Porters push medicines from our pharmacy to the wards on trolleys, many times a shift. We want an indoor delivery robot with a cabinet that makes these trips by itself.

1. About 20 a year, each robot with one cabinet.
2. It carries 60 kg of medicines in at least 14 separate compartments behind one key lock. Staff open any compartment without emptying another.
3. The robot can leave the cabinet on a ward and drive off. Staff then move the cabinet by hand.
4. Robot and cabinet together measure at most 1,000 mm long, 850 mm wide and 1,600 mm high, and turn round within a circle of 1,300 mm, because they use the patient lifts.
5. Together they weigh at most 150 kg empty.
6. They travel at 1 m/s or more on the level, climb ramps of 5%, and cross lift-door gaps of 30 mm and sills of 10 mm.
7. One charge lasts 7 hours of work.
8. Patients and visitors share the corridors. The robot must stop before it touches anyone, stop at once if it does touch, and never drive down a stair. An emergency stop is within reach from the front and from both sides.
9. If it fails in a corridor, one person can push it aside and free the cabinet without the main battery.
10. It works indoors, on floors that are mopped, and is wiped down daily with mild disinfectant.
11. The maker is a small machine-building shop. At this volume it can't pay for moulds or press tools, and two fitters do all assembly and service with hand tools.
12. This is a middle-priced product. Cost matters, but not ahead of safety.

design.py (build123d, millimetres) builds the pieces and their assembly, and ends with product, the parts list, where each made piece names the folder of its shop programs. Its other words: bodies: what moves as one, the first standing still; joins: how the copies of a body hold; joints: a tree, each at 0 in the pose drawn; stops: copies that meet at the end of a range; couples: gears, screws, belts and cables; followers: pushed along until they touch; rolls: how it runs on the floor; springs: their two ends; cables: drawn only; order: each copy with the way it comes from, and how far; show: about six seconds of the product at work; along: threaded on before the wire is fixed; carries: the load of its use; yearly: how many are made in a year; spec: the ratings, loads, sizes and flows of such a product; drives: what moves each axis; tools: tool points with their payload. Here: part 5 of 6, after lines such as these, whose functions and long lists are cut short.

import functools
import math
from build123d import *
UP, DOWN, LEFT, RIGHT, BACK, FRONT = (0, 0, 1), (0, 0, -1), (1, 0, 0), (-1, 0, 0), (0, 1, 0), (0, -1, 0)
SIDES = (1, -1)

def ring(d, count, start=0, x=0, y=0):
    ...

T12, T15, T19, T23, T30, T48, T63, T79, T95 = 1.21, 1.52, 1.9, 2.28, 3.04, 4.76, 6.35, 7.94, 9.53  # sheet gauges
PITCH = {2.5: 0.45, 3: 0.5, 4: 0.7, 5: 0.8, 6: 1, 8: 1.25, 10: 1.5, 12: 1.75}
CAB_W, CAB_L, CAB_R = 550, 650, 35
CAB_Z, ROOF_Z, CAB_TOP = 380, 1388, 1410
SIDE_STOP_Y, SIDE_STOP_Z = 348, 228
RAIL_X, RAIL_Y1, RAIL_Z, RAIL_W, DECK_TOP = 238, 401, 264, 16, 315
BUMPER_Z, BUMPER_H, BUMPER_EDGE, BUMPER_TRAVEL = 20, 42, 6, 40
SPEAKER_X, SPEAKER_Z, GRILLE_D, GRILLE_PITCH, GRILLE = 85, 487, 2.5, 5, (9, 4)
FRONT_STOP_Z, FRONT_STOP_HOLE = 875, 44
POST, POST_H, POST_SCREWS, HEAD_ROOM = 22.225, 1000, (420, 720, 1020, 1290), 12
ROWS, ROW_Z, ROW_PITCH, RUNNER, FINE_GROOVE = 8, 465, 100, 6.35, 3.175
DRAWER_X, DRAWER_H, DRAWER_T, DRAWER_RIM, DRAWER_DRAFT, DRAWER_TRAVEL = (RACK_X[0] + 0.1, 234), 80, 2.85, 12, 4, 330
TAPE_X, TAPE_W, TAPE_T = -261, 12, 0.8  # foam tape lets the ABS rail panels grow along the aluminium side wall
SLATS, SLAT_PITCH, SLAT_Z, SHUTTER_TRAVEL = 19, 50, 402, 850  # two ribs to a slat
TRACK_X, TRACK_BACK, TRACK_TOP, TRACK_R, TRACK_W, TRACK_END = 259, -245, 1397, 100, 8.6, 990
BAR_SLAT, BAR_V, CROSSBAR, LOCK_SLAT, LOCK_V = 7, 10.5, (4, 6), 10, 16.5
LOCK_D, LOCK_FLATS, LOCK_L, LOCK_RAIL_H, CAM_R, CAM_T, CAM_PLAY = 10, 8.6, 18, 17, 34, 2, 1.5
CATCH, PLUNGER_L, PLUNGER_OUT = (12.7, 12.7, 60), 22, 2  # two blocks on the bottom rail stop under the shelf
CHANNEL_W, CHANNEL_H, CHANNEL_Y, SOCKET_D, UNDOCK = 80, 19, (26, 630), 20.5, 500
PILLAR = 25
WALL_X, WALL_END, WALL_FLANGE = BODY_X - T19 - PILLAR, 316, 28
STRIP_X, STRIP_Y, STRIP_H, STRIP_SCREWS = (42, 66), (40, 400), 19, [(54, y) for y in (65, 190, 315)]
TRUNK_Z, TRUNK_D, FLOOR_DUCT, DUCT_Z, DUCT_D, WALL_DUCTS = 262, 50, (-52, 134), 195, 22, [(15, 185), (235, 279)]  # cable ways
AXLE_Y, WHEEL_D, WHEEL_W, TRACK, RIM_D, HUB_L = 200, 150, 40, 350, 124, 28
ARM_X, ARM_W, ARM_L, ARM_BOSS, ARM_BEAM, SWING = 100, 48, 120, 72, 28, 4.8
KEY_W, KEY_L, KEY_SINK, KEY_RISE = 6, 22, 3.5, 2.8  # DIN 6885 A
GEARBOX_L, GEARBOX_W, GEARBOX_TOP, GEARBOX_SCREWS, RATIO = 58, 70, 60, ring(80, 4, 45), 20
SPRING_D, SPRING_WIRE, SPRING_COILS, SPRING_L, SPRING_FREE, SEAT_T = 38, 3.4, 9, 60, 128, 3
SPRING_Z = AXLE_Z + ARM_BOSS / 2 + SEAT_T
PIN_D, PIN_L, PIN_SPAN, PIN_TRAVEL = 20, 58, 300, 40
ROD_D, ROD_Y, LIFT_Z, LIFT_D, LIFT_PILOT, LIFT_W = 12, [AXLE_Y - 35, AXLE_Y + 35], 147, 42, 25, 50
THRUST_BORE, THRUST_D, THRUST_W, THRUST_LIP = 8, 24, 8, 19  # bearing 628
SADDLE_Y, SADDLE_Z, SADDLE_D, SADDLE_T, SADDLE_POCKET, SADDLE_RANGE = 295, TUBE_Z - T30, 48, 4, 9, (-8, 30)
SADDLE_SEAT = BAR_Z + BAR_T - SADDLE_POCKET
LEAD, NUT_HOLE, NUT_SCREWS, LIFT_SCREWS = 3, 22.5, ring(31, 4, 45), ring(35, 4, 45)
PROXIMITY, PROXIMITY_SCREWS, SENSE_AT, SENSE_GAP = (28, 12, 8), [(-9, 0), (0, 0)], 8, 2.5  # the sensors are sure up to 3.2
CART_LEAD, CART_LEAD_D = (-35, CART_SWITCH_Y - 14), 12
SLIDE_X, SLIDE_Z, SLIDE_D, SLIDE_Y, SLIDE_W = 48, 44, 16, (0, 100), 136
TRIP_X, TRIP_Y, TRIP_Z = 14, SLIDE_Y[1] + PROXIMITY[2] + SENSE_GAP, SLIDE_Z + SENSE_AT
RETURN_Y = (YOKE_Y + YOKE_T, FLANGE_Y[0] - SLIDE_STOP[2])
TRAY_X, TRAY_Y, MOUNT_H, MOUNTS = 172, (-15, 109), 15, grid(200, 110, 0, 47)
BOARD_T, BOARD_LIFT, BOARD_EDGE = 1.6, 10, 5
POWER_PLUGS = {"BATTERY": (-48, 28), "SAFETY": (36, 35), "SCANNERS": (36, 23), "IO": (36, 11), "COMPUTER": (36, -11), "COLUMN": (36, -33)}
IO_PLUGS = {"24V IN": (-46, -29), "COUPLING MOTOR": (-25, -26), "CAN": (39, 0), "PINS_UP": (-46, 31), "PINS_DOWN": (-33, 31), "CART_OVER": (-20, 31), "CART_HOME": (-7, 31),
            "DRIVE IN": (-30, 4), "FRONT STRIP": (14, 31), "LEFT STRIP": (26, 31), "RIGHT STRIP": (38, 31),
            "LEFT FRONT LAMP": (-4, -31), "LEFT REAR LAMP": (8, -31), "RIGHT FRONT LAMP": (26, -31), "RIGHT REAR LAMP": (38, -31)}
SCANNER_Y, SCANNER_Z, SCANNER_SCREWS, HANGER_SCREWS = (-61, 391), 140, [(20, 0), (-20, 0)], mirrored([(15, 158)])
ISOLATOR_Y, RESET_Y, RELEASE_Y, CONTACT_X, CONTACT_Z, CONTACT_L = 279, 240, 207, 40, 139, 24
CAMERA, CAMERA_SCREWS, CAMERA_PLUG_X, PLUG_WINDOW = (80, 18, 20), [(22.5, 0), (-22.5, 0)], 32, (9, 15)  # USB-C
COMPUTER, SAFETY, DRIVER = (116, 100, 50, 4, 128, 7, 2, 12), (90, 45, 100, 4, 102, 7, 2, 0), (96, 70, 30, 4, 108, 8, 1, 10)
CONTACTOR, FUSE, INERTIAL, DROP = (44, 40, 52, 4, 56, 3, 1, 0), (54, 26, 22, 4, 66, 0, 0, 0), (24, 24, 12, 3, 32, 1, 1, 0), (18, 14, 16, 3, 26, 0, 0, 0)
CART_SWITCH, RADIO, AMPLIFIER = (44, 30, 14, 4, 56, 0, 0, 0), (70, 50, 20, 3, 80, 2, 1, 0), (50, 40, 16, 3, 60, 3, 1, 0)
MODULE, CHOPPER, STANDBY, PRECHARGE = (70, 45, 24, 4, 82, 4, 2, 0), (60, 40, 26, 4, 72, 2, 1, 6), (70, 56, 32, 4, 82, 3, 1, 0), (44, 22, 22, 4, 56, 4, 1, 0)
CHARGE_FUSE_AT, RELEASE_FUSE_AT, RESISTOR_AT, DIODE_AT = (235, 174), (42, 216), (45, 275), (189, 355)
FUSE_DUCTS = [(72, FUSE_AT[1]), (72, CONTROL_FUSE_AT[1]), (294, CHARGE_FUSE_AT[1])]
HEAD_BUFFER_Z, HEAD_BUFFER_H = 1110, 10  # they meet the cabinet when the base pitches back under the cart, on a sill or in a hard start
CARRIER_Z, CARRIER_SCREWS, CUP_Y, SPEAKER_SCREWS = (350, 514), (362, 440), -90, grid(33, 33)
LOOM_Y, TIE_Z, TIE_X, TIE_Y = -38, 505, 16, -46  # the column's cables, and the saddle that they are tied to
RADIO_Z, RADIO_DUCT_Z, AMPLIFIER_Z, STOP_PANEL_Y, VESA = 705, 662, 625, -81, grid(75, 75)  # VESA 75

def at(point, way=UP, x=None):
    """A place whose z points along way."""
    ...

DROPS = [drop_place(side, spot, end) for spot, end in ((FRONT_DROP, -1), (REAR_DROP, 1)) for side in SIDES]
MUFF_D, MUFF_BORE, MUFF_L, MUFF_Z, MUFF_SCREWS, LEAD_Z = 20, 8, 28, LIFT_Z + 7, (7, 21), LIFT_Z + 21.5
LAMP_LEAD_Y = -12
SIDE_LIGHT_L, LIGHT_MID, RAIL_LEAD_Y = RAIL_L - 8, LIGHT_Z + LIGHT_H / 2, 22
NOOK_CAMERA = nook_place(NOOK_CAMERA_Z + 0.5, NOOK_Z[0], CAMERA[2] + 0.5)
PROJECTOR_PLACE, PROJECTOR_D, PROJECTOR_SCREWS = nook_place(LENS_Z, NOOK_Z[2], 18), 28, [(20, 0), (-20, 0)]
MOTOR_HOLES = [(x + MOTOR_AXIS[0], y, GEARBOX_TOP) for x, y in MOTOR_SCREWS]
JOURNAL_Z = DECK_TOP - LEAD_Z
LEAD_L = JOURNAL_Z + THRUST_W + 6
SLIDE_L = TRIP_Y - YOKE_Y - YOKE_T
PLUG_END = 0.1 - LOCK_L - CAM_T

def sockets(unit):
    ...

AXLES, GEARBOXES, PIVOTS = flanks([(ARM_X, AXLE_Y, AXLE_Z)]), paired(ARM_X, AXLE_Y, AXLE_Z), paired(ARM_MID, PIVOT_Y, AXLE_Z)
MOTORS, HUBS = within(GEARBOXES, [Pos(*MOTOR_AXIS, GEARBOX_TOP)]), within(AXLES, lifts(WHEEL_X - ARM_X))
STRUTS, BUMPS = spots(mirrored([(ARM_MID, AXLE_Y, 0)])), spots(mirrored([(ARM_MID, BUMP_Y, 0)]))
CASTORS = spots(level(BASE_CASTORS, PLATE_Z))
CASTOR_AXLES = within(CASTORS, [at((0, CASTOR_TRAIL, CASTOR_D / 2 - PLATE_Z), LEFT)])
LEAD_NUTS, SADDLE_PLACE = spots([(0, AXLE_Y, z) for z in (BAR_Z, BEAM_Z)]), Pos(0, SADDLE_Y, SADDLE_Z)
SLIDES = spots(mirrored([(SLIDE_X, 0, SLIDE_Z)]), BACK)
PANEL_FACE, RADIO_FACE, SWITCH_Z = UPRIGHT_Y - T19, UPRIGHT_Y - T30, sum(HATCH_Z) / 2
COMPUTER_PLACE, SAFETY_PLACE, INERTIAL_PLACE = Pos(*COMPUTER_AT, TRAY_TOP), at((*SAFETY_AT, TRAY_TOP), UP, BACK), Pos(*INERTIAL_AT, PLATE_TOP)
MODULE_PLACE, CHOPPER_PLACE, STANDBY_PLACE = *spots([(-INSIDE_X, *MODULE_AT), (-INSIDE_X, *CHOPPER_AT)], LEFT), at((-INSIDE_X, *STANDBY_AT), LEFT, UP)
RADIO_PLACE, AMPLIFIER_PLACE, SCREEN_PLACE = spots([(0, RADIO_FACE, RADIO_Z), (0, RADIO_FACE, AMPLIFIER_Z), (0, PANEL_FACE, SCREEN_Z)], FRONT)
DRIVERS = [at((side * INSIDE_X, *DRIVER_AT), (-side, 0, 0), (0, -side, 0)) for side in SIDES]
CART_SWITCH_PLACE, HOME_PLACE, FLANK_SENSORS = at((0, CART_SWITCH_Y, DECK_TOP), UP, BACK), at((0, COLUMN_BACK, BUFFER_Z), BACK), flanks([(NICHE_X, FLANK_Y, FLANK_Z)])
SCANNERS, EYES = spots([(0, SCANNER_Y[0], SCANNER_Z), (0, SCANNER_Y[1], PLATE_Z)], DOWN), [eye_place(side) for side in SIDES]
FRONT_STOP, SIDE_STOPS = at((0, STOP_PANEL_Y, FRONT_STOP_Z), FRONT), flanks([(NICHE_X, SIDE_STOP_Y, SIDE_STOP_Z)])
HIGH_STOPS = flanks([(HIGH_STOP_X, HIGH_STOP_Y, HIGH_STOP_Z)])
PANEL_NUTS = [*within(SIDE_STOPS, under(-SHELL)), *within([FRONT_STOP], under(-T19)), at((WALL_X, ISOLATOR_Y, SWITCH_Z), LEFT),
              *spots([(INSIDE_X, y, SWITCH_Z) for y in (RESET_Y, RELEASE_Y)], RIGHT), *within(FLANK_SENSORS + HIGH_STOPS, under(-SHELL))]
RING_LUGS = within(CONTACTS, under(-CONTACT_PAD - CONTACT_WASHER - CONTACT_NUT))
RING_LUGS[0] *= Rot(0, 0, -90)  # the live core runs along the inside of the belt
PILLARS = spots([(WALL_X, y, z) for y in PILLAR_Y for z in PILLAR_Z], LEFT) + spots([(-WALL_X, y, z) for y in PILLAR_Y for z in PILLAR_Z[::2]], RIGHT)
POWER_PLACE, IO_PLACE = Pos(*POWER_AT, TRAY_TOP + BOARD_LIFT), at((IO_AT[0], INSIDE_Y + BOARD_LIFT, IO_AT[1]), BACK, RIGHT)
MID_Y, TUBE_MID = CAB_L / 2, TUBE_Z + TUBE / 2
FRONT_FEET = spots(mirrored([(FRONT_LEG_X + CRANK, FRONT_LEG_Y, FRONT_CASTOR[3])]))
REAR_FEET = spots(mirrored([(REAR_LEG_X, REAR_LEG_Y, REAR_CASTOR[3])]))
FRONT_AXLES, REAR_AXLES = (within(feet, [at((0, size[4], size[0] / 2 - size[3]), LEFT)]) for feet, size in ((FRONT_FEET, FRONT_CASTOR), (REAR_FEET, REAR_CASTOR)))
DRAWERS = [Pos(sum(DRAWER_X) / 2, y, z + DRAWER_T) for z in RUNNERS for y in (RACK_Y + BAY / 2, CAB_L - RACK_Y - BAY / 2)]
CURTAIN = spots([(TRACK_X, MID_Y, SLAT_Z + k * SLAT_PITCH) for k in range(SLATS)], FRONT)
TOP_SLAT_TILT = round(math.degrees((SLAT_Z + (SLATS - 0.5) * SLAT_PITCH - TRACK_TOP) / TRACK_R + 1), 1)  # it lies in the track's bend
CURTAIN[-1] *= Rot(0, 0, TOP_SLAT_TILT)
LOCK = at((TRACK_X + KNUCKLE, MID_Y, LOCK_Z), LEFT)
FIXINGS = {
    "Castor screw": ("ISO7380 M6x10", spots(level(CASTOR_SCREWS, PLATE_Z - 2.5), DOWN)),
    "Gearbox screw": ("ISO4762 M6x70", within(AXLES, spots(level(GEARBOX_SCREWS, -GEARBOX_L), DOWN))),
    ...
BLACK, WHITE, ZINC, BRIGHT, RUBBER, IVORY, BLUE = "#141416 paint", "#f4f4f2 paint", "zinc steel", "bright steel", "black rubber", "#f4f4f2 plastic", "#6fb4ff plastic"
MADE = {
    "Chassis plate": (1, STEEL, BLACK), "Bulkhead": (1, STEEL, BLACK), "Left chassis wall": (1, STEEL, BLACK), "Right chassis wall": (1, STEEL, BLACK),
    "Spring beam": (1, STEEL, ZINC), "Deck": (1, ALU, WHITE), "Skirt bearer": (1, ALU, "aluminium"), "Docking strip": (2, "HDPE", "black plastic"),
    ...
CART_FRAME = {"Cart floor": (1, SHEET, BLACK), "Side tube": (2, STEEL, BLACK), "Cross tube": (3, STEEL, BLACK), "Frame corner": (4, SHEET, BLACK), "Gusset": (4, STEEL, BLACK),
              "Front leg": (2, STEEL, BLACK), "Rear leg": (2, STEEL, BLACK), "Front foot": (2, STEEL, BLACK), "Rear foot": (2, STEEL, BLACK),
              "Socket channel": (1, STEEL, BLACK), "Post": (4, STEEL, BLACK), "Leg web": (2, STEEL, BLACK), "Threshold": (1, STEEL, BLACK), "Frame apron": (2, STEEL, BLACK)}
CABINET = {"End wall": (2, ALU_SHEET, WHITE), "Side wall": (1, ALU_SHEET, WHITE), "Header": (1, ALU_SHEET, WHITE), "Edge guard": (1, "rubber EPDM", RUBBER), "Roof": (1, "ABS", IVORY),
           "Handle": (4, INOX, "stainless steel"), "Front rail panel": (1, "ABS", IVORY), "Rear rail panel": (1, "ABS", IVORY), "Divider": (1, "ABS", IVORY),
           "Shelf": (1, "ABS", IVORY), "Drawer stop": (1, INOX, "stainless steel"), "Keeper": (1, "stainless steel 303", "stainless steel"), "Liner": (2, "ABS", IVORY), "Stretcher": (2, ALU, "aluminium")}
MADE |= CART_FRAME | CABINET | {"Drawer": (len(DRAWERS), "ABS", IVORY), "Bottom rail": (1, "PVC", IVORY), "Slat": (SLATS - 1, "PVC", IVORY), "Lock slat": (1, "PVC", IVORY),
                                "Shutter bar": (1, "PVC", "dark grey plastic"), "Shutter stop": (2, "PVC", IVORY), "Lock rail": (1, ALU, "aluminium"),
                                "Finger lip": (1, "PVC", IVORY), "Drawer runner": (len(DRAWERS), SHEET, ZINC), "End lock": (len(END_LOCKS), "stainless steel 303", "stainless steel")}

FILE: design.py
def thread(d, z0, z1, points=((0, 0),), male=False, pitch=None):
    return [{"male": male, "d": d, "pitch": pitch or PITCH[d], "from": [x, y, z0], "to": [x, y, z1]} for x, y, *_ in points]


def unit(count, name, material, finish, grams, threads=None):
    return count, {"bought": name, "material": material, "finish": finish, "grams": grams, **({"threads": threads} if threads else {})}


def grommets(count, hole, panel, grams):
    return count, {"bought": f"rubber grommet for a {hole} mm hole, {hole} x {hole - 4}, {panel:.0f} mm panel", "material": "rubber", "finish": RUBBER, "grams": grams, "flexible": True}


GEARMOTOR = f"brushless servo motor 24 V 200 W 3000 rpm with spring brake, encoder and {RATIO}:1 right-angle hollow-shaft gearbox"
LIFT_MOTOR, LEAD_SCREW = "planetary gear motor 42, 24 V 40 W, 200 rpm, 1.9 Nm", "right- and left-hand trapezoidal lead screw Tr12x3 with two flanged bronze nuts, ends machined"
PLUNGER = "sprung thrust piece M8 x 22 with a flat acetal glide, stroke 4, 20 to 40 N"
PLATE_CASTOR, CAM_LOCK = "swivel castor, top plate 77 x 67 for M6, 75 x 25 polyurethane, 75 kg", f"miniature cam lock 10 x 18, hook cam {CAM_R}"
SMALL_TWIN, LARGE_TWIN = "medical twin-wheel castor 75, stem M10 x 15, 75 kg", "medical twin-wheel castor 120 with foot brake, stem M12 x 15, 100 kg"
LARGE_STOP, SMALL_STOP = (f"compact emergency stop button 22 mm, {d} mm head, twist release, {poles} NC" for d, poles in ((40, 3), (30, 2)))
SCANNER, SENSOR, PLASTIC = "laser scanner 270 degrees, 24 V 4 W, Ethernet", "inductive proximity sensor 28 x 12 x 8, range 4 on all metals, 24 V PNP", "black plastic"
BOUGHT = {
    "Castor plate": unit(4, PLATE_CASTOR, "steel", BLACK, 153), "Castor fork": unit(4, PLATE_CASTOR, "steel", BLACK, 194), "Castor wheel": unit(4, PLATE_CASTOR, "PA6", PLASTIC, 87),
    "Pivot clip": (2, {"bought": "DIN6799 9"}), "Adjuster nut": (4, {"bought": "ISO4032 M10"}), "Contact nut": (4, {"bought": "ISO4032 M8"}),
    "Saddle clip": (1, {"bought": "DIN6799 9"}), "Bearing nut": (1, {"bought": "ISO4035 M8"}), "Home sensor nut": (2, {"bought": "ISO4032 M4"}), "Coupling sensor nut": (4, {"bought": "ISO4032 M3"}),
    "Screw bearing inner ring": (1, {"bought": "BEARING 628"}), "Screw bearing outer ring": (1, {"bought": "BEARING 628"}),
    "Bearing inner ring": (4, {"bought": "BEARING 6204"}), "Bearing outer ring": (4, {"bought": "BEARING 6204"}),
    "Pivot bush": unit(4, "flanged plain bush 12 x 14 x 12, flange 20, plastic", "PA6", "dark grey plastic", 0.94),
    "Crossbar bush": unit(3, "flanged plain bush 12 x 14 x 15, flange 20, plastic", "PA6", "dark grey plastic", 1.1),
    "Steady bush": unit(1, "flanged plain bush 20 x 22 x 9, flange 28, plastic", "PA6", "dark grey plastic", 1.2),
    "Bumper bush": unit(4, "linear ball bush LMK16UU, 16 x 28 x 37, square flange", "steel", BRIGHT, 110),
    "Bumper skid": unit(2, "domed glide 25 x 8, M6 stud", "acetal (POM)", PLASTIC, 6, thread(6, 0, 4.5, male=True)),
    "Drawer magnet": unit(ROWS, "neodymium block magnet 60 x 10 x 2, N45", "neodymium", "nickel", 9),
    "Wall tape": unit(2, f"double-sided acrylic foam tape, {TAPE_W} wide, {TAPE_T} thick", "foam", "grey plastic", 7),
    "Plunger body": unit(2, PLUNGER, "steel", "blackened steel", 5, thread(8, 0, -PLUNGER_L, male=True)), "Plunger glide": unit(2, PLUNGER, "acetal (POM)", "white plastic", 0.3),
    "Ring lug": unit(2, "bare crimp lug M8, 4 mm2", "copper", "nickel", 4),
    "Shaft seal": unit(2, "rotary shaft seal 28 x 40 x 7, type A, nbr", "rubber", RUBBER, 10), "Pin wiper": unit(2, "wiper ring 20 x 26 x 4, nbr", "rubber", RUBBER, 2),
    "Key": unit(4, f"parallel key DIN6885 A 6 x 6 x {KEY_L}, steel C45", "steel C45", BRIGHT, 5.8),
    "Tyre": unit(2, "solid tyre 150 x 40, bore 124, polyurethane on a steel band", "polyurethane on steel", RUBBER, 520),
    "Gearbox": unit(2, GEARMOTOR, "aluminium", "aluminium", 900, thread(4, GEARBOX_TOP, GEARBOX_TOP - 12, MOTOR_HOLES)), "Gearbox output": unit(2, GEARMOTOR, "steel", BRIGHT, 170),
    "Wheel motor": unit(2, GEARMOTOR, "steel", BLACK, 800), "Motor rotor": unit(2, GEARMOTOR, "steel", BRIGHT, 350),
    "Motor brake": unit(2, GEARMOTOR, "steel", ZINC, 380), "Motor encoder": unit(2, GEARMOTOR, "PA6", PLASTIC, 45),
    "Lift motor": unit(1, LIFT_MOTOR, "steel", ZINC, 620, thread(4, 0, -8, LIFT_SCREWS)), "Lift motor shaft": unit(1, LIFT_MOTOR, "steel", BRIGHT, 11),
    "Lead screw": unit(1, LEAD_SCREW, "steel", BRIGHT, 105, thread(THRUST_BORE, JOURNAL_Z + THRUST_W - 1, LEAD_L, male=True)), "Lead nut": unit(2, LEAD_SCREW, "bronze", "brass", 80),
    "Jaw coupling": unit(1, "jaw coupling 20 x 28, bores 8, 5 Nm", "aluminium", "aluminium", 19,
                         [{"male": False, "d": 4, "pitch": PITCH[4], "from": [MUFF_D / 2, 0, z], "to": [MUFF_BORE / 2, 0, z]} for z in MUFF_SCREWS]),
    "Bumper rod": unit(2, f"hard-chromed linear shaft 16 h6 x {SLIDE_L:.2f}, both ends tapped M8", "steel", "chrome", 275, thread(8, 0, 16) + thread(8, SLIDE_L, SLIDE_L - 16)),
    "Contact washer": unit(2, "large or penny washer ISO7093 M8, 24 x 2, zinc steel", "mild steel", ZINC, 6.2),
    "Stretcher washer": unit(4, "large or penny washer ISO7093 M6, 18 x 1.6, zinc steel", "mild steel", ZINC, 2.8),
    "Trunk grommet": grommets(1, TRUNK_D, T79, 6), "Bulkhead grommet": grommets(1, DUCT_D, T79, 2.5), "Floor grommet": grommets(1, DUCT_D, T63, 2.3),
    "Radio grommet": grommets(1, DUCT_D, T30, 1.8), "Wall grommet": grommets(7, DUCT_D, T48, 2), "Deck grommet": grommets(1, CART_LEAD_D, T48, 0.8),
    "Panel grommet": grommets(1, CART_LEAD_D, T15, 0.6),
    "Cable tie": (1, {"bought": "cable tie 4.8 wide, cut off at its head", "material": "PA6", "finish": PLASTIC, "grams": 0.7, "flexible": True}),
    "Battery": unit(1, "LiFePO4 battery pack 25.6 V 42 Ah, 8S7P, built to size, with protection board (BMS), thermistor, switched charge port and CAN", "ABS", "#27496d plastic", 9800),
    "Standby battery": unit(1, "LiFePO4 standby pack 25.6 V 0.6 Ah with charger, 7.5 A fuse, protection board (BMS) and thermistor", "ABS", "#27496d plastic", 190),
    "Rubber mount": unit(4, "rubber buffer 15 x 15, M4 stud and M4 socket", "rubber", RUBBER, 7, thread(4, 0, -8, male=True) + thread(4, MOUNT_H, MOUNT_H - 6)),
    "Buffer": unit(2, "conical rubber buffer 25 x 24, M6 stud", "rubber", RUBBER, 22, thread(6, 0, -10, male=True)),
    "Head buffer": unit(2, f"conical rubber buffer 25 x {HEAD_BUFFER_H}, M6 stud", "rubber", RUBBER, 13, thread(6, 0, -10, male=True)),
    "Computer": unit(1, "fanless computer 24 V 25 W, wide-range input, with Ethernet, USB and CAN", "aluminium", "dark grey paint", 750),
    "Safety controller": unit(1, "programmable safety controller 24 V 3 W", "PC", "yellow plastic", 300),
    "Safety module": unit(1, "safety input and output module with speed monitor, 24 V 2 W", "PC", "yellow plastic", 110),
    "Brake chopper": unit(1, "brake chopper with resistor for a 24 V rail, clamps at 31 V, 16 A", "aluminium", "aluminium", 120),
    "Precharge relay": unit(1, "precharge relay with 10 ohm resistor and a 5 A fused tap, coil 24 V 0.5 W", "PA6", "grey plastic", 45),
    "Release switch": unit(1, "key switch 22 mm, three positions, one side maintained and the other sprung to the middle, 4 poles, 24 V 3 A", "aluminium", "dark grey paint", 35, thread(22, 0, -14, male=True, pitch=1.5)),
    "Flank sensor": unit(2, "wide-beam ultrasonic sensor 22 mm, 120 degrees, 24 V 0.5 W", "PBT", PLASTIC, 20, thread(22, 0, -14, male=True, pitch=1.5)),
    "Motor driver": unit(2, "brushless servo driver 24 V, 15 A, 30 A peak, with two-channel STO, safe brake output, brake release input and CAN", "aluminium", "dark grey paint", 260),
    "Contactor": unit(1, "DC contactor 80 A with mirror contact, coil 24 V 3 W", "PA6", "grey plastic", 190), "Main fuse": unit(1, "bolt-down fuse 50 A 32 V in a covered holder", "PA6", PLASTIC, 45),
    "Control fuse": unit(1, "blade fuse 7.5 A 32 V in a covered holder", "PA6", PLASTIC, 35),
    "Charge fuse": unit(1, "bolt-down fuse 30 A 32 V in a covered holder", "PA6", PLASTIC, 45), "Release fuse": unit(1, "blade fuse 3 A 32 V in a covered holder", "PA6", PLASTIC, 35),
    "Release resistor": unit(1, "aluminium-housed resistor 10 ohm, rated 50 W", "aluminium", "aluminium", 35),
    "Charge diode": unit(1, "two-terminal ideal diode module 60 V 40 A", "aluminium", "aluminium", 45),
    "Isolator": unit(1, "battery isolator switch 63 A, 22 mm panel mount", "PA6", PLASTIC, 95, thread(22, 0, 11, male=True, pitch=1.5)),
    "Reset button": unit(1, "piezo push button 22 mm, 24 V, 1 NO", "aluminium", "dark grey paint", 22, thread(22, 0, -14, male=True, pitch=1.5)),
    "Charging contact": unit(2, "charging contact stud 25, M8, 30 A", "brass", "nickel", 27, thread(8, 0, -CONTACT_L, male=True)),
    "Board standoff": unit(8, "brass board pillar M3 x 10, stud 6, thread 7 deep", "brass", "brass", 2.23, thread(3, 0, -6, male=True) + thread(3, BOARD_LIFT, BOARD_LIFT - 7)),
    "Cover standoff": unit(len(PILLARS), "brass pillar M4 x 25, stud 6, thread 9 deep", "brass", "brass", 8.7, thread(4, 0, -6, male=True) + thread(4, PILLAR, PILLAR - 9)),
    "Panel nut": unit(len(PANEL_NUTS), "thin panel nut M22x1.5, hexagon 27, 3 thick, brass", "brass", "nickel", 7, thread(22, 0, 3, pitch=1.5)),
    "Inertial sensor": unit(1, "six-axis inertial sensor, USB 5 V 0.3 W", "aluminium", "red paint", 18), "Drop sensor": unit(4, "time-of-flight floor sensor, range 1500, 24 V 0.5 W", "ABS", PLASTIC, 12),
    "Cart sensor": unit(1, "inductive proximity sensor 44 x 30 x 14, range 20, 24 V PNP", "PBT", PLASTIC, 45),
    "Home sensor": unit(1, "inductive proximity sensor 44 x 30 x 14, range 15, 24 V PNP", "PBT", PLASTIC, 45),
    "Coupling sensor": unit(2, SENSOR, "PBT", "orange plastic", 8), "Bumper sensor": unit(2, SENSOR, "PBT", "orange plastic", 8),
    "Scanner": unit(2, SCANNER, "PC", PLASTIC, 120, thread(3, 0, 7, SCANNER_SCREWS)), "Scanner cap": unit(2, SCANNER, "PC", "#d9641e plastic", 10),
    "Depth camera": unit(3, "stereo depth camera, USB 5 V 2 W", "aluminium", BLACK, 55, thread(3, 0, 7, CAMERA_SCREWS)),
    "Front stop body": unit(1, LARGE_STOP, "PA6", PLASTIC, 42, thread(22, 0, -13, male=True, pitch=1.5)), "Front stop head": unit(1, LARGE_STOP, "PA6", "#d81e1e plastic", 14),
    "Side stop body": unit(4, SMALL_STOP, "PA6", PLASTIC, 42, thread(22, 0, -13, male=True, pitch=1.5)), "Side stop head": unit(4, SMALL_STOP, "PA6", "#d81e1e plastic", 10),
    "Corner lamp": unit(4, "flexible LED strip, white, 24 V 0.5 W", "PET", "white plastic", 3),
    "Side light": unit(2, "flexible LED strip, blue, 24 V 2 W", "PET", BLUE, 9), "Front light": unit(1, "flexible LED strip, blue, 24 V 3 W", "PET", BLUE, 13),
    "Projector": unit(1, "LED sign projector 12 V 3 W", "aluminium", BLACK, 60), "Speaker": unit(2, "loudspeaker 40 x 40, 8 ohm 2 W", "steel", BLACK, 44),
    "Radio": unit(1, "wireless LAN bridge 12 V 3 W", "ABS", "grey plastic", 80), "Amplifier": unit(1, "USB audio amplifier 5 V, 2 x 2 W", "ABS", PLASTIC, 30),
    "Touchscreen": unit(1, "open-frame touchscreen 9 inch, 12 V 6 W, VESA 75", "glass", "#060608 plastic", 480, thread(4, 0, 8, VESA)),
    "Front castor stem": unit(2, SMALL_TWIN, "steel", ZINC, 35, thread(10, 0, 15, male=True)), "Front castor body": unit(2, SMALL_TWIN, "PA6", PLASTIC, 67),
    "Front castor wheels": unit(2, SMALL_TWIN, "PA6", PLASTIC, 102),
    "Rear castor stem": unit(2, LARGE_TWIN, "steel", ZINC, 60, thread(12, 0, 15, male=True)), "Rear castor body": unit(2, LARGE_TWIN, "PA6", PLASTIC, 220),
    "Rear castor wheels": unit(2, LARGE_TWIN, "PA6", PLASTIC, 360),
    "Lock barrel": unit(1, CAM_LOCK, "zinc", "chrome", 6, thread(10, 0, 0.1 - LOCK_L, male=True, pitch=0.75)), "Lock nut": unit(1, CAM_LOCK, "brass", "nickel", 1.5, thread(10, 0, 2.5, pitch=0.75)),
    "Lock plug": unit(1, CAM_LOCK, "zinc", "chrome", 4, thread(3, PLUG_END, PLUG_END + 8)), "Lock cam": unit(1, CAM_LOCK, "steel", ZINC, 7),
    **{name: (len(places), {"bought": standard}) for name, (standard, places) in FIXINGS.items()},
}
BOUGHT["Side cover screw"][1]["finish"] = "blackened steel"


def every(*names):
    """All copies of each piece; a name that ends in a number stands for itself."""
    return [copy for name in names for copy in ([name] if name[-1].isdigit() else [f"{name}-{k + 1}" for k in range((MADE | BOUGHT)[name][0])])]


def half(n, *names):
    """The copies on the left (1) or right (2) side."""
    return [copy for copies in map(every, names) for copy in copies[(n - 1) * len(copies) // 2:n * len(copies) // 2]]


def pairs(firsts, seconds, how):
    return [[copy, seconds[k * len(seconds) // len(firsts)], how] for k, copy in enumerate(firsts)]


def point(place):
    return [round(v, 3) for v in place.position]


def heading(place):
    return [round(v, 4) + 0 for v in place.z_axis.direction]


# ---------------------------------------------------------------- motion

HANDS = ((1, "left"), (2, "right"))
SLAT_COPIES = every("Slat")[:LOCK_SLAT] + ["Lock slat-1"] + every("Slat")[LOCK_SLAT:]
# Name, what it is on, its three parts, its swivel and its axle
ALL_CASTORS = [(f"{kind} castor {k + 1}", on, [f"{part}-{k + 1}" for part in parts], swivel, axles[k])
               for kind, on, parts, swivels, axles in (("base", "base", ("Castor plate", "Castor fork", "Castor wheel"), CASTORS, CASTOR_AXLES),
                                                       ("front", "cart", ("Front castor stem", "Front castor body", "Front castor wheels"), FRONT_FEET, FRONT_AXLES),
                                                       ("rear", "cart", ("Rear castor stem", "Rear castor body", "Rear castor wheels"), REAR_FEET, REAR_AXLES))
               for k, swivel in enumerate(swivels)]
STOP_BUTTONS = [("front stop", "Front stop head-1", "Front stop body-1", FRONT_STOP), *[(f"{hand} stop", f"Side stop head-{n}", f"Side stop body-{n}", SIDE_STOPS[n - 1]) for n, hand in HANDS],
                *[(f"{hand} high stop", f"Side stop head-{n + 2}", f"Side stop body-{n + 2}", HIGH_STOPS[n - 1]) for n, hand in HANDS]]

bodies, joints, stops, couples, springs, drives = {"base": ["Chassis plate-1"]}, [], [], [], [], []


def joint(name, kind, on, copies, place, axis=None, **more):
    bodies[name] = copies
    joints.append({"name": name, "type": kind, "on": on, "moves": name, "at": point(place), "axis": list(axis or heading(place)), **more})


def stop(name, value, *between):
    stops.append({"joint": name, "at": value, "between": list(between)})


for n, hand in HANDS:
    arm, wheel, rotor, strut = f"{hand} arm", f"{hand} wheel", f"{hand} rotor", STRUTS[n - 1] * Pos(0, 0, SPRING_Z)
    joint(arm, "hinge", "base", half(n, "Swing arm", "Pivot bush", "Bearing outer ring", "Outer spacer", "Shaft seal", "Gearbox", "Wheel motor", "Motor brake", "Motor encoder",
                                     "Gearbox screw", "Motor screw", "Stop sleeve", "Sleeve screw", "Spring seat", "Seat screw"), PIVOTS[n - 1], LEFT, range=[-SWING, SWING])
    joint(wheel, "hinge", arm, half(n, "Wheel shaft", "Bearing inner ring", "Inner spacer", "Key", "End washer", "Shaft bolt", "Wheel hub", "Tyre", "Gearbox output"), HUBS[n - 1], LEFT)
    joint(rotor, "hinge", arm, [f"Motor rotor-{n}"], MOTORS[n - 1])
    stop(arm, SWING, f"Swing arm-{n}", f"Bump ring-{2 * n - 1}")
    stop(arm, -SWING, f"Stop sleeve-{n}", f"Bump ring-{2 * n}")
    couples.append({"follows": rotor, "drive": wheel, "ratio": RATIO * SIDES[n - 1], "between": [f"Motor rotor-{n}", f"Gearbox output-{n}"], "unit": True})
    springs.append({"copy": f"Wheel spring-{n}", "from": [arm, point(strut)], "to": ["spring beam", point(strut * Pos(0, 0, SPRING_L))]})
    springs.append({"copy": f"Bumper spring-{n}", "from": ["bumper", point(SLIDES[n - 1] * Pos(0, 0, RETURN_Y[0]))], "to": ["base", point(SLIDES[n - 1] * Pos(0, 0, RETURN_Y[1]))]})
    drives.append({"joint": wheel, "by": [f"Wheel motor-{n}", f"Motor rotor-{n}"], "rated": 7.5, "peak": 18, "speed": 900, "brake": True})

joint("coupling", "slide", "base", every("Crossbar", "Crossbar bush", "Coupling pin", "Steady rod", "Pin screw", "Sensor flag", "Flag screw") + half(1, "Lead nut", "Lead nut screw"), LEAD_NUTS[0], range=[-PIN_TRAVEL, 0])
joint("lead screw", "hinge", "base", every("Lift motor shaft", "Jaw coupling", "Set screw", "Lead screw", "Screw bearing inner ring", "Bearing nut"), Pos(0, AXLE_Y, LIFT_Z))
joint("spring beam", "slide", "base", every("Spring beam", "Beam bush", "Spring adjuster", "Adjuster nut") + half(2, "Lead nut", "Lead nut screw"), LEAD_NUTS[1], range=[0, PIN_TRAVEL])
joint("saddle", "slide", "coupling", every("Saddle", "Saddle clip"), SADDLE_PLACE, range=list(SADDLE_RANGE))
stop("coupling", 0, "Crossbar bush-1", "Deck-1")
stop("coupling", -PIN_TRAVEL, "Crossbar-1", "Beam bush-1")
stop("saddle", SADDLE_RANGE[0], "Saddle-1", "Crossbar bush-3")
stop("saddle", SADDLE_RANGE[1], "Saddle clip-1", "Crossbar bush-3")
springs.append({"copy": "Saddle spring-1", "from": ["coupling", [0, SADDLE_Y, SADDLE_SEAT]], "to": ["saddle", [0, SADDLE_Y, SADDLE_Z - SADDLE_T]]})
# The screw locks itself. It lifts the crossbar against 380 N and sinks the spring beam against 500 N, which takes 1.2 Nm
couples.append({"follows": "lead screw", "drive": "coupling", "ratio": -360 / LEAD, "between": ["Lead screw-1", "Lead nut-1"], "unit": True})
couples.append({"follows": "spring beam", "drive": "lead screw", "ratio": LEAD / 360, "between": ["Lead nut-2", "Lead screw-1"], "left": True, "unit": True})
drives.append({"joint": "coupling", "by": ["Lift motor-1", "Lift motor shaft-1"], "rated": 1450, "peak": 1650, "speed": 10})

joint("bumper", "slide", "base", every("Bumper carrier", "Bumper", "Bumper skid", "Bumper yoke", "Bumper rod", "Trip bar", "Yoke screw", "Rod end screw", "Bumper screw") + half(1, "Slide stop"),
      SLIDES[0], range=[0, BUMPER_TRAVEL])
stop("bumper", 0, "Slide stop-1", "Bumper bush-2")
stop("bumper", BUMPER_TRAVEL, "Bumper carrier-1", "Bumper guide-1")
for name, head, body, place in STOP_BUTTONS:
    joint(name, "slide", "base", [head], place, range=[-4, 0], holds_by=[head, body])
    stop(name, -4, head, body)

# The cart stays on its own castors; the strips guide it only while it is over the deck, and beyond them it rolls freely
joint("cart", "slide", "base", every(*CART_FRAME, *CABINET, "Front castor stem", "Rear castor stem", "Handle screw", "Rail panel screw", "Divider screw", "Keeper screw", "Drawer stop screw",
                                     "Stretcher screw", "Stretcher washer", "Drawer magnet", "Wall tape"),
      Pos(0, AXLE_Y, DECK_TOP + STRIP_H), BACK, range=[0, UNDOCK], after={"coupling": -PIN_TRAVEL}, comes_out=True)
stop("cart", 0, "Cross tube-1", "Buffer-1")
for name, on, parts, swivel, axle in ALL_CASTORS:
    joint(name, "hinge", on, parts[1:2], swivel)
    joint(f"{name} wheel", "hinge", name, parts[2:], axle)

# Two glides, pressed with 30 N each, brake the shutter with 15 N: it stays where it is let go, and only sinks gently when nearly shut
joint("shutter", "slide", "cart", every("Bottom rail", "Shutter stop", "Plunger body", "Plunger glide"), Pos(TRACK_X, MID_Y, CAB_Z), range=[0, SHUTTER_TRAVEL], after={"lock": -90},
      holds_by=["Plunger glide-1", "Rear rail panel-1"])
stop("shutter", 0, "Bottom rail-1", "Cart floor-1")
stop("shutter", SHUTTER_TRAVEL, "Shutter stop-1", "Shelf-1")
for k, slat in enumerate(SLAT_COPIES):
    fittings = {0: ["Finger lip-1"], BAR_SLAT: ["Shutter bar-1"], LOCK_SLAT: ["Lock rail-1", "Lock barrel-1", "Lock nut-1"]}.get(k, [])
    if k % 2 == 0:
        fittings += every("End lock")[k:k + 2] + every("End lock screw")[k:k + 2]
    joint(f"slat {k + 1}", "hinge", f"slat {k}" if k else "shutter", [slat, *fittings], CURTAIN[k], range=[limit - TOP_SLAT_TILT * (k == SLATS - 1) for limit in (-5, 40)])
followers = [{"joint": f"slat {k + 1}", "between": [slat, "Rear rail panel-1"], "pushed": True} for k, slat in enumerate(SLAT_COPIES)]
followers.append({"joint": "saddle", "between": ["Saddle-1", "Socket channel-1"], "toward": 1})
joint("lock", "hinge", f"slat {LOCK_SLAT + 1}", every("Lock plug", "Lock cam", "Cam screw"), LOCK, range=[-90, 0], holds_by=["Lock plug-1", "Lock barrel-1"])
for k, place in enumerate(DRAWERS, 1):
    joint(f"drawer {k}", "slide", "cart", [f"Drawer-{k}", f"Drawer runner-{k}"], place, LEFT, range=[0, DRAWER_TRAVEL], after={"lock": -90, "shutter": round(place.position.Z - CAB_Z + 10)})
    stop(f"drawer {k}", 0, f"Drawer-{k}", "Drawer stop-1")
    stop(f"drawer {k}", DRAWER_TRAVEL, f"Drawer runner-{k}", "Divider-1")

CORNER_COVERS = every("Front left cover", "Front right cover", "Rear left cover", "Rear right cover")
RAIL_PANELS, SKIRTS = every("Front rail panel", "Rear rail panel"), every("Left skirt", "Right skirt")
joins = [
    *pairs(every("Bulkhead", "Left chassis wall", "Right chassis wall"), ["Chassis plate-1"], "weld"),
    *pairs(every("Left chassis wall", "Right chassis wall"), ["Bulkhead-1"], "weld"),
    *pairs(every("Side tube", "Cross tube", "Frame corner", "Post", "Threshold"), ["Cart floor-1"], "weld"), *pairs(every("Leg web"), every("Front leg"), "weld"),
    *pairs(every("Gusset"), every("Cross tube")[:2], "weld"), *pairs(every("Gusset"), 2 * every("Side tube"), "weld"), *pairs(every("Frame corner"), every("Gusset"), "weld"),
    *pairs(every("Front leg", "Rear leg"), every("Gusset"), "weld"), *pairs(every("Front foot", "Rear foot"), every("Front leg", "Rear leg"), "weld"),
    *pairs(every("Cross tube"), ["Socket channel-1"], "weld"), *pairs(every("Side tube"), ["Cross tube-3"], "weld"), *pairs(every("Frame apron"), ["Cross tube-1"], "weld"),
    # Bushes and seals are drawn at their fitted size; they are sold oversize for an H7 bore
    *[join for inner, outer in (("Pivot bush", "Swing arm"), ("Shaft seal", "Swing arm"), ("Bearing inner ring", "Wheel shaft"),
                                ("Crossbar bush", "Crossbar"), ("Beam bush", "Spring beam"), ("Steady bush", "Motor plate")) for join in pairs(every(inner), every(outer), "press")],
    *[join for piece, ground in (("Bump ring", "Chassis plate"), ("Bumper", "Bumper carrier"), ("Battery pad", "Battery strap"), ("Switch pocket", "Service door"),
                                 ("Side light", "Light rail"), ("Side diffuser", "Light rail"), ("Left skirt", "Right skirt"), ("Shell block", "Column shell"),
                                 ("Post", "End wall"), ("Edge guard", "Header"), ("Tyre", "Wheel hub"),
                                 ("Drawer runner", "Drawer"), ("Drawer magnet", "Drawer stop")) for join in pairs(every(piece), every(ground), "glue")],
    *pairs(every("Corner lamp"), CORNER_COVERS, "glue"), *pairs(every("Lamp lens"), CORNER_COVERS, "glue"), *pairs(every("Fender"), CORNER_COVERS[2:], "glue"),
    ["Finger lip-1", SLAT_COPIES[0], "glue"], ["Shutter bar-1", SLAT_COPIES[BAR_SLAT], "glue"], ["Lock rail-1", "Lock slat-1", "glue"], *pairs(every("Shutter stop"), ["Bottom rail-1"], "glue"),
    ["Cable tie-1", "Sensor carrier-1", "tie"], *pairs(every("Liner"), RAIL_PANELS, "glue"),
    *[[piece, skirt, "glue"] for piece in every("Front light", "Front diffuser") for skirt in SKIRTS],
    *[[piece, panel, "glue"] for piece in every("Header", "Roof") for panel in RAIL_PANELS],
    *pairs(every("Wall tape"), every("Side wall"), "glue"), *pairs(every("Wall tape"), RAIL_PANELS, "glue"),
]


# ---------------------------------------------------------------- order of assembly


def put(way, *names, travel=60):
    copies = [copy for name in names for copy in ([name] if name[0] == "@" else every(name))]
    return [{"put": copies, **({"from": list(way), "travel": travel} if way else {})}]


def screw_in(*names):
    """One step for each length of these screws and each direction from which they are driven."""
    ways = {}
    for copy in every(*names):
        name, number = copy.rsplit("-", 1)
        standard, places = FIXINGS[name]
        ways.setdefault((tuple(heading(places[int(number) - 1])), float(standard.split("x")[1])), []).append(copy)
    return [step for (way, length), copies in ways.items() for step in put(way, *copies, travel=length + 30)]


def group(name, first, *steps):
    return [{"group": name, "steps": put(None, first) + sum(steps, [])}]


def drive_steps(n, hand):
    out, inside = (LEFT, RIGHT) if n == 1 else (RIGHT, LEFT)
    a, b = 2 * n - 1, 2 * n
    return [
        group(f"{hand} wheel", f"Wheel hub-{n}", put(out, f"Tyre-{n}")),
        group(f"{hand} drive", f"Swing arm-{n}", put(inside, f"Pivot bush-{a}"), put(out, f"Pivot bush-{b}"),
              put(inside, f"Bearing inner ring-{a}", f"Bearing outer ring-{a}"), put(inside, f"Inner spacer-{n}", f"Outer spacer-{n}"),
              put(inside, f"Bearing inner ring-{b}", f"Bearing outer ring-{b}"), put(out, f"Wheel shaft-{n}", travel=120), put(out, f"Shaft seal-{n}"), put(BACK, *half(n, "Key")),
              put(inside, *half(n, "Gearbox", "Gearbox output", "Wheel motor", "Motor rotor", "Motor brake", "Motor encoder"), travel=80), screw_in(*half(n, "Gearbox screw", "Motor screw")),
              put(UP, f"Pivot block-{n}"), put(out, f"Pivot pin-{n}", travel=90), put(FRONT, f"Pivot clip-{n}"),
              put(out, f"@{hand} wheel"), put(inside, f"End washer-{a}"), put(out, f"End washer-{b}"), screw_in(*half(n, "Shaft bolt")),
              put(UP, f"Spring seat-{n}"), screw_in(f"Seat screw-{n}")),
        put(DOWN, f"@{hand} drive", travel=280)]


def lamp_steps(k, way):
    return put(way, f"Corner lamp-{k}") + put(way, f"Lamp lens-{k}")


def drop_steps(k):
    return put(heading(DROPS[k - 1]), f"Drop sensor-{k}") + screw_in(f"Drop sensor screw-{2 * k - 1}", f"Drop sensor screw-{2 * k}")


chassis_steps = [
    put(None, "Chassis plate"), put(UP, "Bulkhead"), put(UP, "Left chassis wall", "Right chassis wall", travel=220),
    put(DOWN, "Bump ring-1", "Bump ring-3"), put(UP, "Bump ring-2", "Bump ring-4", "Floor grommet"),
    put(FRONT, "Trunk grommet", "Bulkhead grommet"), put(LEFT, *every("Wall grommet")[:5]), put(RIGHT, *every("Wall grommet")[5:]),
    [{"put": [copy], "path": [[0, 0, 20], [-45 * side, 0, 0], [0, 0, 200]]} for side, copy in zip(SIDES, every("Wheel guard"))], screw_in("Wheel guard screw"),
    put(UP, "Inertial sensor", travel=220), screw_in("Sensor screw"), put(DOWN, "Scanner-2", "Scanner cap-2"), screw_in("Rear scanner screw"),
    group("bumper guide", "Bumper guide", put(FRONT, *every("Bumper bush")[::2]), put(BACK, *every("Bumper bush")[1::2]), screw_in("Bush screw"),
          put(BACK, "Bumper sensor"), screw_in("Bumper switch screw")),
    put(DOWN, "@bumper guide", travel=110), screw_in("Bumper guide screw"),
    # The rods float in the holes of yoke and trip bar until their screws are tightened, with the slide in its bushes
    group("bumper slide", "Bumper yoke", put(BACK, "Bumper rod"), screw_in("Yoke screw"), put(BACK, "Bumper spring", travel=220), put(BACK, *half(2, "Slide stop"), travel=220)),
    put(FRONT, "@bumper slide", travel=250), put(BACK, *half(1, "Slide stop")), put(BACK, "Trip bar"), screw_in("Rod end screw"),
    *[steps for n, hand in HANDS for steps in drive_steps(n, hand)],
    screw_in("Pivot block screw"), put(UP, "Stop sleeve"), screw_in("Sleeve screw"),
    *[put(DOWN, *parts) for _, on, parts, *_ in ALL_CASTORS if on == "base"], screw_in("Castor screw")]

electric_steps = [
    group("controls", "Electronics plate", put(UP, "Computer", "Safety controller", *half(1, "Board standoff")), screw_in("Controller screw"),
          put(UP, "Power board"), screw_in(*half(1, "Board screw"))),
    put(UP, "Rubber mount"), put(UP, "@controls", travel=220), screw_in("Mount screw"), [{"put": ["Release resistor-1"], "path": [[-56, 0, 0], [0, 0, 160]]}],
    put(BACK, "Contactor", "Precharge relay", travel=40), screw_in("Contactor screw"), put(BACK, *half(2, "Board standoff")), put(UP, "IO board", travel=130), screw_in(*half(2, "Board screw")),
    put(UP, "Battery tray", "Charge diode", travel=220),
    [{"put": copies, "path": [[-56 * side, 0, 0], [0, 0, 160]]} for side, copies in zip(SIDES, (every("Motor driver-1", "Isolator"), every("Motor driver-2", "Safety module", "Brake chopper", "Standby battery")))],
    put(LEFT, "Main fuse", "Control fuse", "Charge fuse", "Release fuse"), screw_in("Switchgear screw"),
    put(LEFT, "Reset button", "Release switch", "Panel nut-4"), put(RIGHT, "Panel nut-5", "Panel nut-6", travel=40),
    put(UP, "Battery", travel=220), put(UP, "Battery pad"), put(UP, "Battery strap", travel=220), screw_in("Strap screw"),
    group("front scanner", "Scanner hanger", put(DOWN, "Scanner-1", "Scanner cap-1"), screw_in("Front scanner screw")), put(FRONT, "@front scanner", travel=80), screw_in("Hanger screw")]

deck_steps = [
    *[group(f"{hand} adjuster", f"Spring adjuster-{n}", put(UP, f"Adjuster nut-{2 * n - 1}")) for n, hand in HANDS],
    group("beam", "Spring beam", put(UP, "Beam bush"), put(DOWN, "Lead nut-2"), screw_in(*half(2, "Lead nut screw")),
          put(DOWN, "@left adjuster"), put(DOWN, "@right adjuster"), put(UP, "Adjuster nut-2", "Adjuster nut-4")),
    group("crossbar", "Crossbar", put(UP, "Crossbar bush-1", "Crossbar bush-2", "Coupling pin"), put(DOWN, "Crossbar bush-3", "Steady rod", "Sensor flag"), put(DOWN, "Lead nut-1", "Lead screw"),
          screw_in("Pin screw", "Flag screw", *half(1, "Lead nut screw")), put(DOWN, "@beam", travel=90)),
    group("limits", "Limit bracket", put(LEFT, "Coupling sensor"), screw_in("Limit switch screw"), put(RIGHT, "Coupling sensor nut")),
    group("lift", "Motor plate", put(DOWN, "Lift motor", "Lift motor shaft"), screw_in("Lift motor screw"), put(UP, "Jaw coupling", "Guide rod", "Steady bush"), screw_in(*half(1, "Rod screw")),
          put(UP, "@crossbar", travel=190), screw_in("Set screw")),
    *[group(f"{hand} rail", f"Light rail-{n}", put(way, f"Side light-{n}"), put(way, f"Side diffuser-{n}")) for (n, hand), way in zip(HANDS, (LEFT, RIGHT))],
    group("deck", "Deck", put(UP, "Deck grommet"), put(UP, "Pin guide", "Cart sensor", "Docking strip"), put(UP, "Screw bearing inner ring", "Screw bearing outer ring"), put(UP, "Bearing housing"),
          screw_in("Guide screw", "Cart switch screw", "Strip screw"), put(UP, "Pin wiper"), put(DOWN, "@limits"), screw_in("Limit bracket screw"),
          put(DOWN, "@lift", travel=140), screw_in(*half(2, "Rod screw")), put(UP, "Bearing nut"), put(UP, "Saddle spring"), put(UP, "Saddle", travel=100), put(RIGHT, "Saddle clip"),
          put(DOWN, "@left rail"), put(DOWN, "@right rail"), screw_in("Rail screw")),
    put(UP, "Wheel spring", travel=220), put(UP, "@deck", travel=300), screw_in("Deck screw"),  # the deck rests on the slack springs while its screws are started
    screw_in("Cover top screw")]

column_steps = [
    group("senses", "Sensor carrier", put(heading(NOOK_CAMERA), "Depth camera-3", travel=12), put(heading(PROJECTOR_PLACE), "Projector"), put(FRONT, "Speaker"),
          screw_in("Niche camera screw", "Speaker screw")),
    group("radio", "Radio plate", put(FRONT, "Radio grommet"), put(FRONT, "Radio", "Amplifier"), screw_in("Radio screw")),
    group("front stop", "Stop bracket", put(FRONT, "Front stop body", "Front stop head"), put(BACK, "Panel nut-3")),
    group("screen", "Screen plate", put(FRONT, "Touchscreen"), screw_in("Screen screw")),
    group("shell", "Column shell", put(BACK, "Shell block")),
    group("rear panel", "Rear panel", put(BACK, "Home sensor", "Panel grommet"), screw_in("Home sensor screw"), put(FRONT, "Home sensor nut")),
    *[group(f"{hand} stop housing", f"Stop housing-{n}", put((SIDES[n - 1], 0, 0), f"Side stop body-{n + 2}", f"Side stop head-{n + 2}"), put((-SIDES[n - 1], 0, 0), f"Panel nut-{n + 8}"))
      for n, hand in HANDS],
    group("column", "Upright", *[put(FRONT, f"@{name}") for name in ("senses", "radio", "front stop", "screen")], screw_in("Carrier screw", "Plate screw"),
          [{"put": ["Cable tie-1"], "in_place": "tied"}],
          put(BACK, "@rear panel"), put(FRONT, "@shell", travel=100), screw_in("Rear panel screw"), put(BACK, "Buffer", "Pod back"), put(FRONT, "Face pod", travel=80), screw_in("Pod screw"),
          put(BACK, "Head buffer"), put(BACK, "@left stop housing", "@right stop housing"), screw_in("Stop housing screw"))]

cover_steps = [
    *[group(f"front {hand} corner", CORNER_COVERS[n - 1], lamp_steps(n, (SIDES[n - 1], -1, 0)), drop_steps(n)) + put((SIDES[n - 1], 0, 0), f"@front {hand} corner", travel=130) for n, hand in HANDS],
    *[group(f"rear {hand} corner", CORNER_COVERS[n + 1], lamp_steps(n + 2, (SIDES[n - 1], 1, 0)), put((SIDES[n - 1], 1, 0), f"Fender-{n}"),
            put((SIDES[n - 1], 0, 0), f"Side stop body-{n}", f"Side stop head-{n}", f"Flank sensor-{n}"), put((-SIDES[n - 1], 0, 0), f"Panel nut-{n}", f"Panel nut-{n + 6}"), drop_steps(n + 2))
      + put(BACK, f"@rear {hand} corner", travel=130) for n, hand in HANDS],
    group("rear cover", "Rear cover", put(BACK, "Charging contact"), put(FRONT, "Contact washer"), put(FRONT, *half(1, "Contact nut")), put(FRONT, "Ring lug"), put(FRONT, *half(2, "Contact nut"))),
    put(BACK, "@rear cover"),
    put(LEFT, *every("Cover standoff")[:6]), put(RIGHT, *every("Cover standoff")[6:]), group("door", "Service door", put(RIGHT, "Switch pocket")),
    put(LEFT, "Left cover"), put(LEFT, "@door"), put(RIGHT, "Right cover"), screw_in("Side cover screw"),
    put(UP, "Skirt bearer"), screw_in("Bearer screw"),
    group("skirt", "Left skirt", put(RIGHT, "Right skirt"), put(FRONT, "Front light"), put(FRONT, "Front diffuser")), put(UP, "@skirt", travel=150), screw_in("Skirt screw"),
    put(UP, "@column", travel=240), screw_in("Upright screw"),
    group("front cover", "Front cover", *[put(heading(place), f"Depth camera-{k}") for k, place in enumerate(EYES, 1)], screw_in("Low camera screw")),
    [{"put": ["@front cover"], "path": [[0, -40, 0], [0, 0, -19], [0, -100, 0]]}], screw_in("Cover screw"),
    group("bumper", "Bumper carrier", put(DOWN, "Bumper skid"), put(UP, "Bumper")), put(FRONT, "@bumper", travel=120), screw_in("Bumper screw")]

cart_steps = [
    group("lock", "Lock slat", put(RIGHT, "Lock rail"), put(LEFT, "Lock barrel", "Lock plug"), put(RIGHT, "Lock nut"), put(RIGHT, "Lock cam"), screw_in("Cam screw")),
    group("shutter", "Bottom rail", put(RIGHT, "Shutter stop"), put(BACK, *half(1, "Plunger body", "Plunger glide")), put(FRONT, *half(2, "Plunger body", "Plunger glide")),
          *[put(BACK, "@lock" if k == LOCK_SLAT else slat, travel=CAB_L) for k, slat in enumerate(SLAT_COPIES)], put(LEFT, "Shutter bar", "Finger lip"),
          put(FRONT, "Front rail panel"), put(BACK, "Stretcher"), put(BACK, "Rear rail panel"),
          put(FRONT, *half(1, "Stretcher washer")), put(BACK, *half(2, "Stretcher washer")), screw_in("Stretcher screw"), put(FRONT, "Liner-1"), put(BACK, "Liner-2"),
          put(FRONT, *every("End lock")[::2]), put(BACK, *every("End lock")[1::2]), screw_in("End lock screw")),
    group("header", "Header", put(RIGHT, "Edge guard")),
    group("side wall", "Side wall", put(FRONT, "Wall tape-1"), put(BACK, "Wall tape-2")),
    group("divider", "Divider", put(LEFT, "Keeper"), screw_in("Keeper screw")),
    group("drawer stop", "Drawer stop", put(RIGHT, "Drawer magnet")),
    *[group(f"drawer {k}", f"Drawer-{k}", put(DOWN, f"Drawer runner-{k}", travel=DRAWER_H + 20)) for k in range(1, len(DRAWERS) + 1)],
    group("cart", "Cart floor", put(DOWN, "Side tube"), put(DOWN, "Cross tube"), put(DOWN, "Frame corner"), put(DOWN, "Gusset", "Socket channel"), put(DOWN, "Front leg", "Rear leg"),
          put(DOWN, "Front foot", "Rear foot"), put((0, 1, -1), "Leg web"), put(DOWN, "Frame apron"), put(UP, "Post", "Threshold"), *[put(DOWN, *parts) for _, on, parts, *_ in ALL_CASTORS if on == "cart"],
          put(UP, "@shutter", travel=POST_H + 30), screw_in("Rail panel screw"), put(FRONT, "End wall-1"), put(BACK, "End wall-2"),
          put(FRONT, *half(1, "Handle")), put(BACK, *half(2, "Handle")),
          [{"put": half(n, "Handle screw"), "path": [[0, 70 * end, 0], [-CAB_W, 0, 0]]} for n, end in enumerate(SIDES, 1)],
          [{"put": ["@divider"], "path": [[0, 30, 5], [-CAB_W, 0, 0]]}],
          put(RIGHT, "Shelf", travel=CAB_W), screw_in("Divider screw"),
          *[put(RIGHT, f"@drawer {k}", travel=CAB_W) for k in range(1, len(DRAWERS) + 1)], put(RIGHT, "@drawer stop"), screw_in("Drawer stop screw"), put(RIGHT, "@side wall"), put(LEFT, "@header"), put(UP, "Roof")),
    [{"put": ["@cart"], "from": list(BACK), "travel": UNDOCK,  # docked with the pins down
      "aside": {copy: [0, 0, -PIN_TRAVEL] for copy in bodies["coupling"]} | {copy: [0, 0, SADDLE_RANGE[1] - PIN_TRAVEL] for copy in every("Saddle", "Saddle clip", "Saddle spring")}}]]


# ---------------------------------------------------------------- wiring


def wire(d, *corners, to="base", finish=RUBBER):
    """A cable from the base along these corners, each rounded to a radius of four diameters where there is room."""
    path = [Vector(corner) for corner in corners]
    legs = [b - a for a, b in zip(path, path[1:])]
    ways = [leg.normalized() for leg in legs]
    wants = [0, *[4 * d * math.tan(math.radians(a.get_angle(b)) / 2) for a, b in zip(ways, ways[1:])], 0]
    shares = [min(1, 0.96 * leg.length / (a + b)) for leg, a, b in zip(legs, wants, wants[1:])]
    through = [("base", path[0], ways[0])]
    for k in range(1, len(legs)):
        back = wants[k] * min(shares[k - 1], shares[k])
        through += [("base", path[k] - ways[k - 1] * back, ways[k - 1]), (to if k == len(legs) - 1 else "base", path[k] + ways[k] * back, ways[k])]
    through.append((to, path[-1], ways[-1]))
    return {"d": d, "finish": finish, "through": [[body, [round(v, 1) for v in spot], [round(v, 3) for v in way]] for body, spot, way in through]}


def lead(place, spot, out):
    """Where a cable leaves a unit, and its first corner."""
    return [(place * Pos(spot) * Pos(0, 0, z)).position for z in (0, out)]


def plug(place, unit, k, out):
    return lead(place, (*sockets(unit)[k], unit[2]), out)


def computer(k, out=16):
    return plug(COMPUTER_PLACE, COMPUTER, k, out)


def safety(k):
    return plug(SAFETY_PLACE, SAFETY, k, 15)


def module(k):
    """The cable ends here."""
    return plug(MODULE_PLACE, MODULE, k, 14 + 4 * (k % 4))[::-1]


def fuse(place, end):
    """From inside the base through the wall to one of a fuse's two terminals."""
    _, y, z = place.position
    duct = next(duct for duct, height in FUSE_DUCTS if height == z)
    return [(160, duct, z + 4 * end), (WALL_X + 14, duct, z + 4 * end), (WALL_X + 14, y + math.copysign(FUSE[0] / 2, duct - y), z + 8 * end)]


def release_fuse(end):
    """The same for the release fuse, which stands upright and shares the main fuse's duct."""
    (y, z), (duct, height) = RELEASE_FUSE_AT, FUSE_DUCTS[0]
    return [(166, duct - 5, height + 2 * end), (WALL_X + 13, duct - 5, height + 2 * end), (WALL_X + 13, y + FUSE[1] / 2, z + 16 * end)]


def lug(n, out):
    """Where a charging core leaves its ring lug, and its first corner."""
    return lead(RING_LUGS[n] * at((0, 20, 2.9), BACK), (0, 0, 0), out)


def release(k):
    """One of the seven leads on the back of the release switch."""
    y, z = ring(13, 7, 90, RELEASE_Y, SWITCH_Z)[k]
    return [(175, y, z), (162 - 2.5 * k, y, z)]


def driver(side, k, out):
    """Sockets count from the front; the cable ends here."""
    return plug(DRIVERS[side < 0], DRIVER, k if side < 0 else DRIVER[5] - 1 - k, out)[::-1]


def power(name, out, beside=0):
    return lead(POWER_PLACE, (POWER_PLUGS[name][0] + 2 + beside, POWER_PLUGS[name][1], BOARD_T + 9), out)


def io(name, out):
    return lead(IO_PLACE, (IO_PLUGS[name][0] + 2, IO_PLUGS[name][1], BOARD_T + 7), out)


def trunk(x, top):
    """Through the bulkhead and up between the column's uprights."""
    return [(x, 14, TRUNK_Z), (x, LOOM_Y, TRUNK_Z), (x, LOOM_Y, top)]


def floor_duct(i, j):
    """Down through the chassis plate, in one quarter of its grommet."""
    return [(FLOOR_DUCT[0] + 3 * i, FLOOR_DUCT[1] + 3 * j, z) for z in (140, 80)]


def side_cables(side, hand):
    def on_side(*points):
        return [(side * x, y, z) for x, y, z in points]

    left, arm, name = side > 0, f"{hand} arm", hand.upper()
    return [
        wire(7, *driver(side, 3, 25)[::-1], *on_side((143, 224, 285), (94, 224, 285), (94, 224, 190)), to=arm, finish="orange plastic"),
        wire(3, *driver(side, 4, 14)[::-1], *on_side((154, 240, 235), (80, 240, 235), (77, 227, 235)), to=arm),
        wire(4, *driver(side, 5, 16)[::-1], *on_side((152, 236, 294), (70, 236, 294), (70, AXLE_Y, 294), (70, AXLE_Y, 262)), to=arm),
        wire(4, *driver(side, 6, 18)[::-1], *[(147, 114, 242), (-147, 114, 242)] * left, *module(1 - left)),
        wire(3, *release(1 - left), *[(158, 114, 214), (-146, 114, 214)] * (not left), *driver(side, 7, 13)),
        wire(3, *lead(DROPS[3 - left] * at((0, -DROP[1] / 2, 10), FRONT), (0, 0, 0), 12), *on_side((160, 320, 250), (154, 235, 222 + 12 * left)),
             *[(154, 118, 234), (-147, 118, 234)] * left, *module(2 + left)),
        wire(3, *lead(FLANK_SENSORS[not left], (0, 0, -28), -24), *on_side((156, 300, 186)), *[(152, 118, 182), (-148, 118, 182)] * left, *module(6 + left)),
        wire(3, *lead(SIDE_STOPS[not left], (0, 0, -33), -21), *on_side((158, SIDE_STOP_Y, 277), (158, 80, 277), (60, 57, 238)), *safety(4 + 7 * left)[::-1]),
        wire(3, *lead(HIGH_STOPS[not left], (-2, 0, -33), -40), *on_side(*[(x, -62 + 2.5 * side, z) for x, z in ((131, 800), (0, 800), (0, FRONT_STOP_Z - 9.5))])),
        wire(3, *on_side(*[(TRIP_X, SLIDE_Y[1] + 4, z) for z in (TRIP_Z + PROXIMITY[0] / 2, 82 + 2 * side)]), *floor_duct(side, -1)[::-1], (-30, 104, 190), *on_side((30, 98, 238)), *safety(6 + 7 * left)[::-1]),
        wire(3, *lead(DROPS[not left] * at((0, -DROP[1] / 2, 10), FRONT), (0, 0, 0), 16), *on_side((160, -38, 205), (216, -34, 195), (216, 15, 180), (185, 15, 180), (160, 42, 190), (40, 42, 190), (40, 37, 238)),
             *safety(2 + 7 * left)[::-1]),
        wire(2.5, *io(f"{name} STRIP", 24), *on_side((120, 24, 301), (152, 60, 301), (152, 234.5, 301), (180, 234.5, LIGHT_MID), (232, 234.5, LIGHT_MID))),
        *[wire(2.5, *io(f"{name} {end} LAMP", 12), *[(-38, 10, z + 24), (-24, -12, z + 24), (110, -12, z + 24)] * left, *on_side((180, y, z), (216, y, z), *last))
          for end, y, z, last in (("FRONT", 10, 186, [(216, LAMP_LEAD_Y, 144), (237, LAMP_LEAD_Y, 144)]),
                                  ("REAR", 19, 189, [(216, 70, 157), (216, 310, 157), (216, 342, 144), (237, 342, 144)]))],
        wire(3, *plug(AMPLIFIER_PLACE, AMPLIFIER, 1 + side, 12), *on_side((40, -84, 590), (SPEAKER_X, CUP_Y + 13, 550), (SPEAKER_X, CUP_Y + 13, SPEAKER_Z + 15)))]


RED = "red plastic"
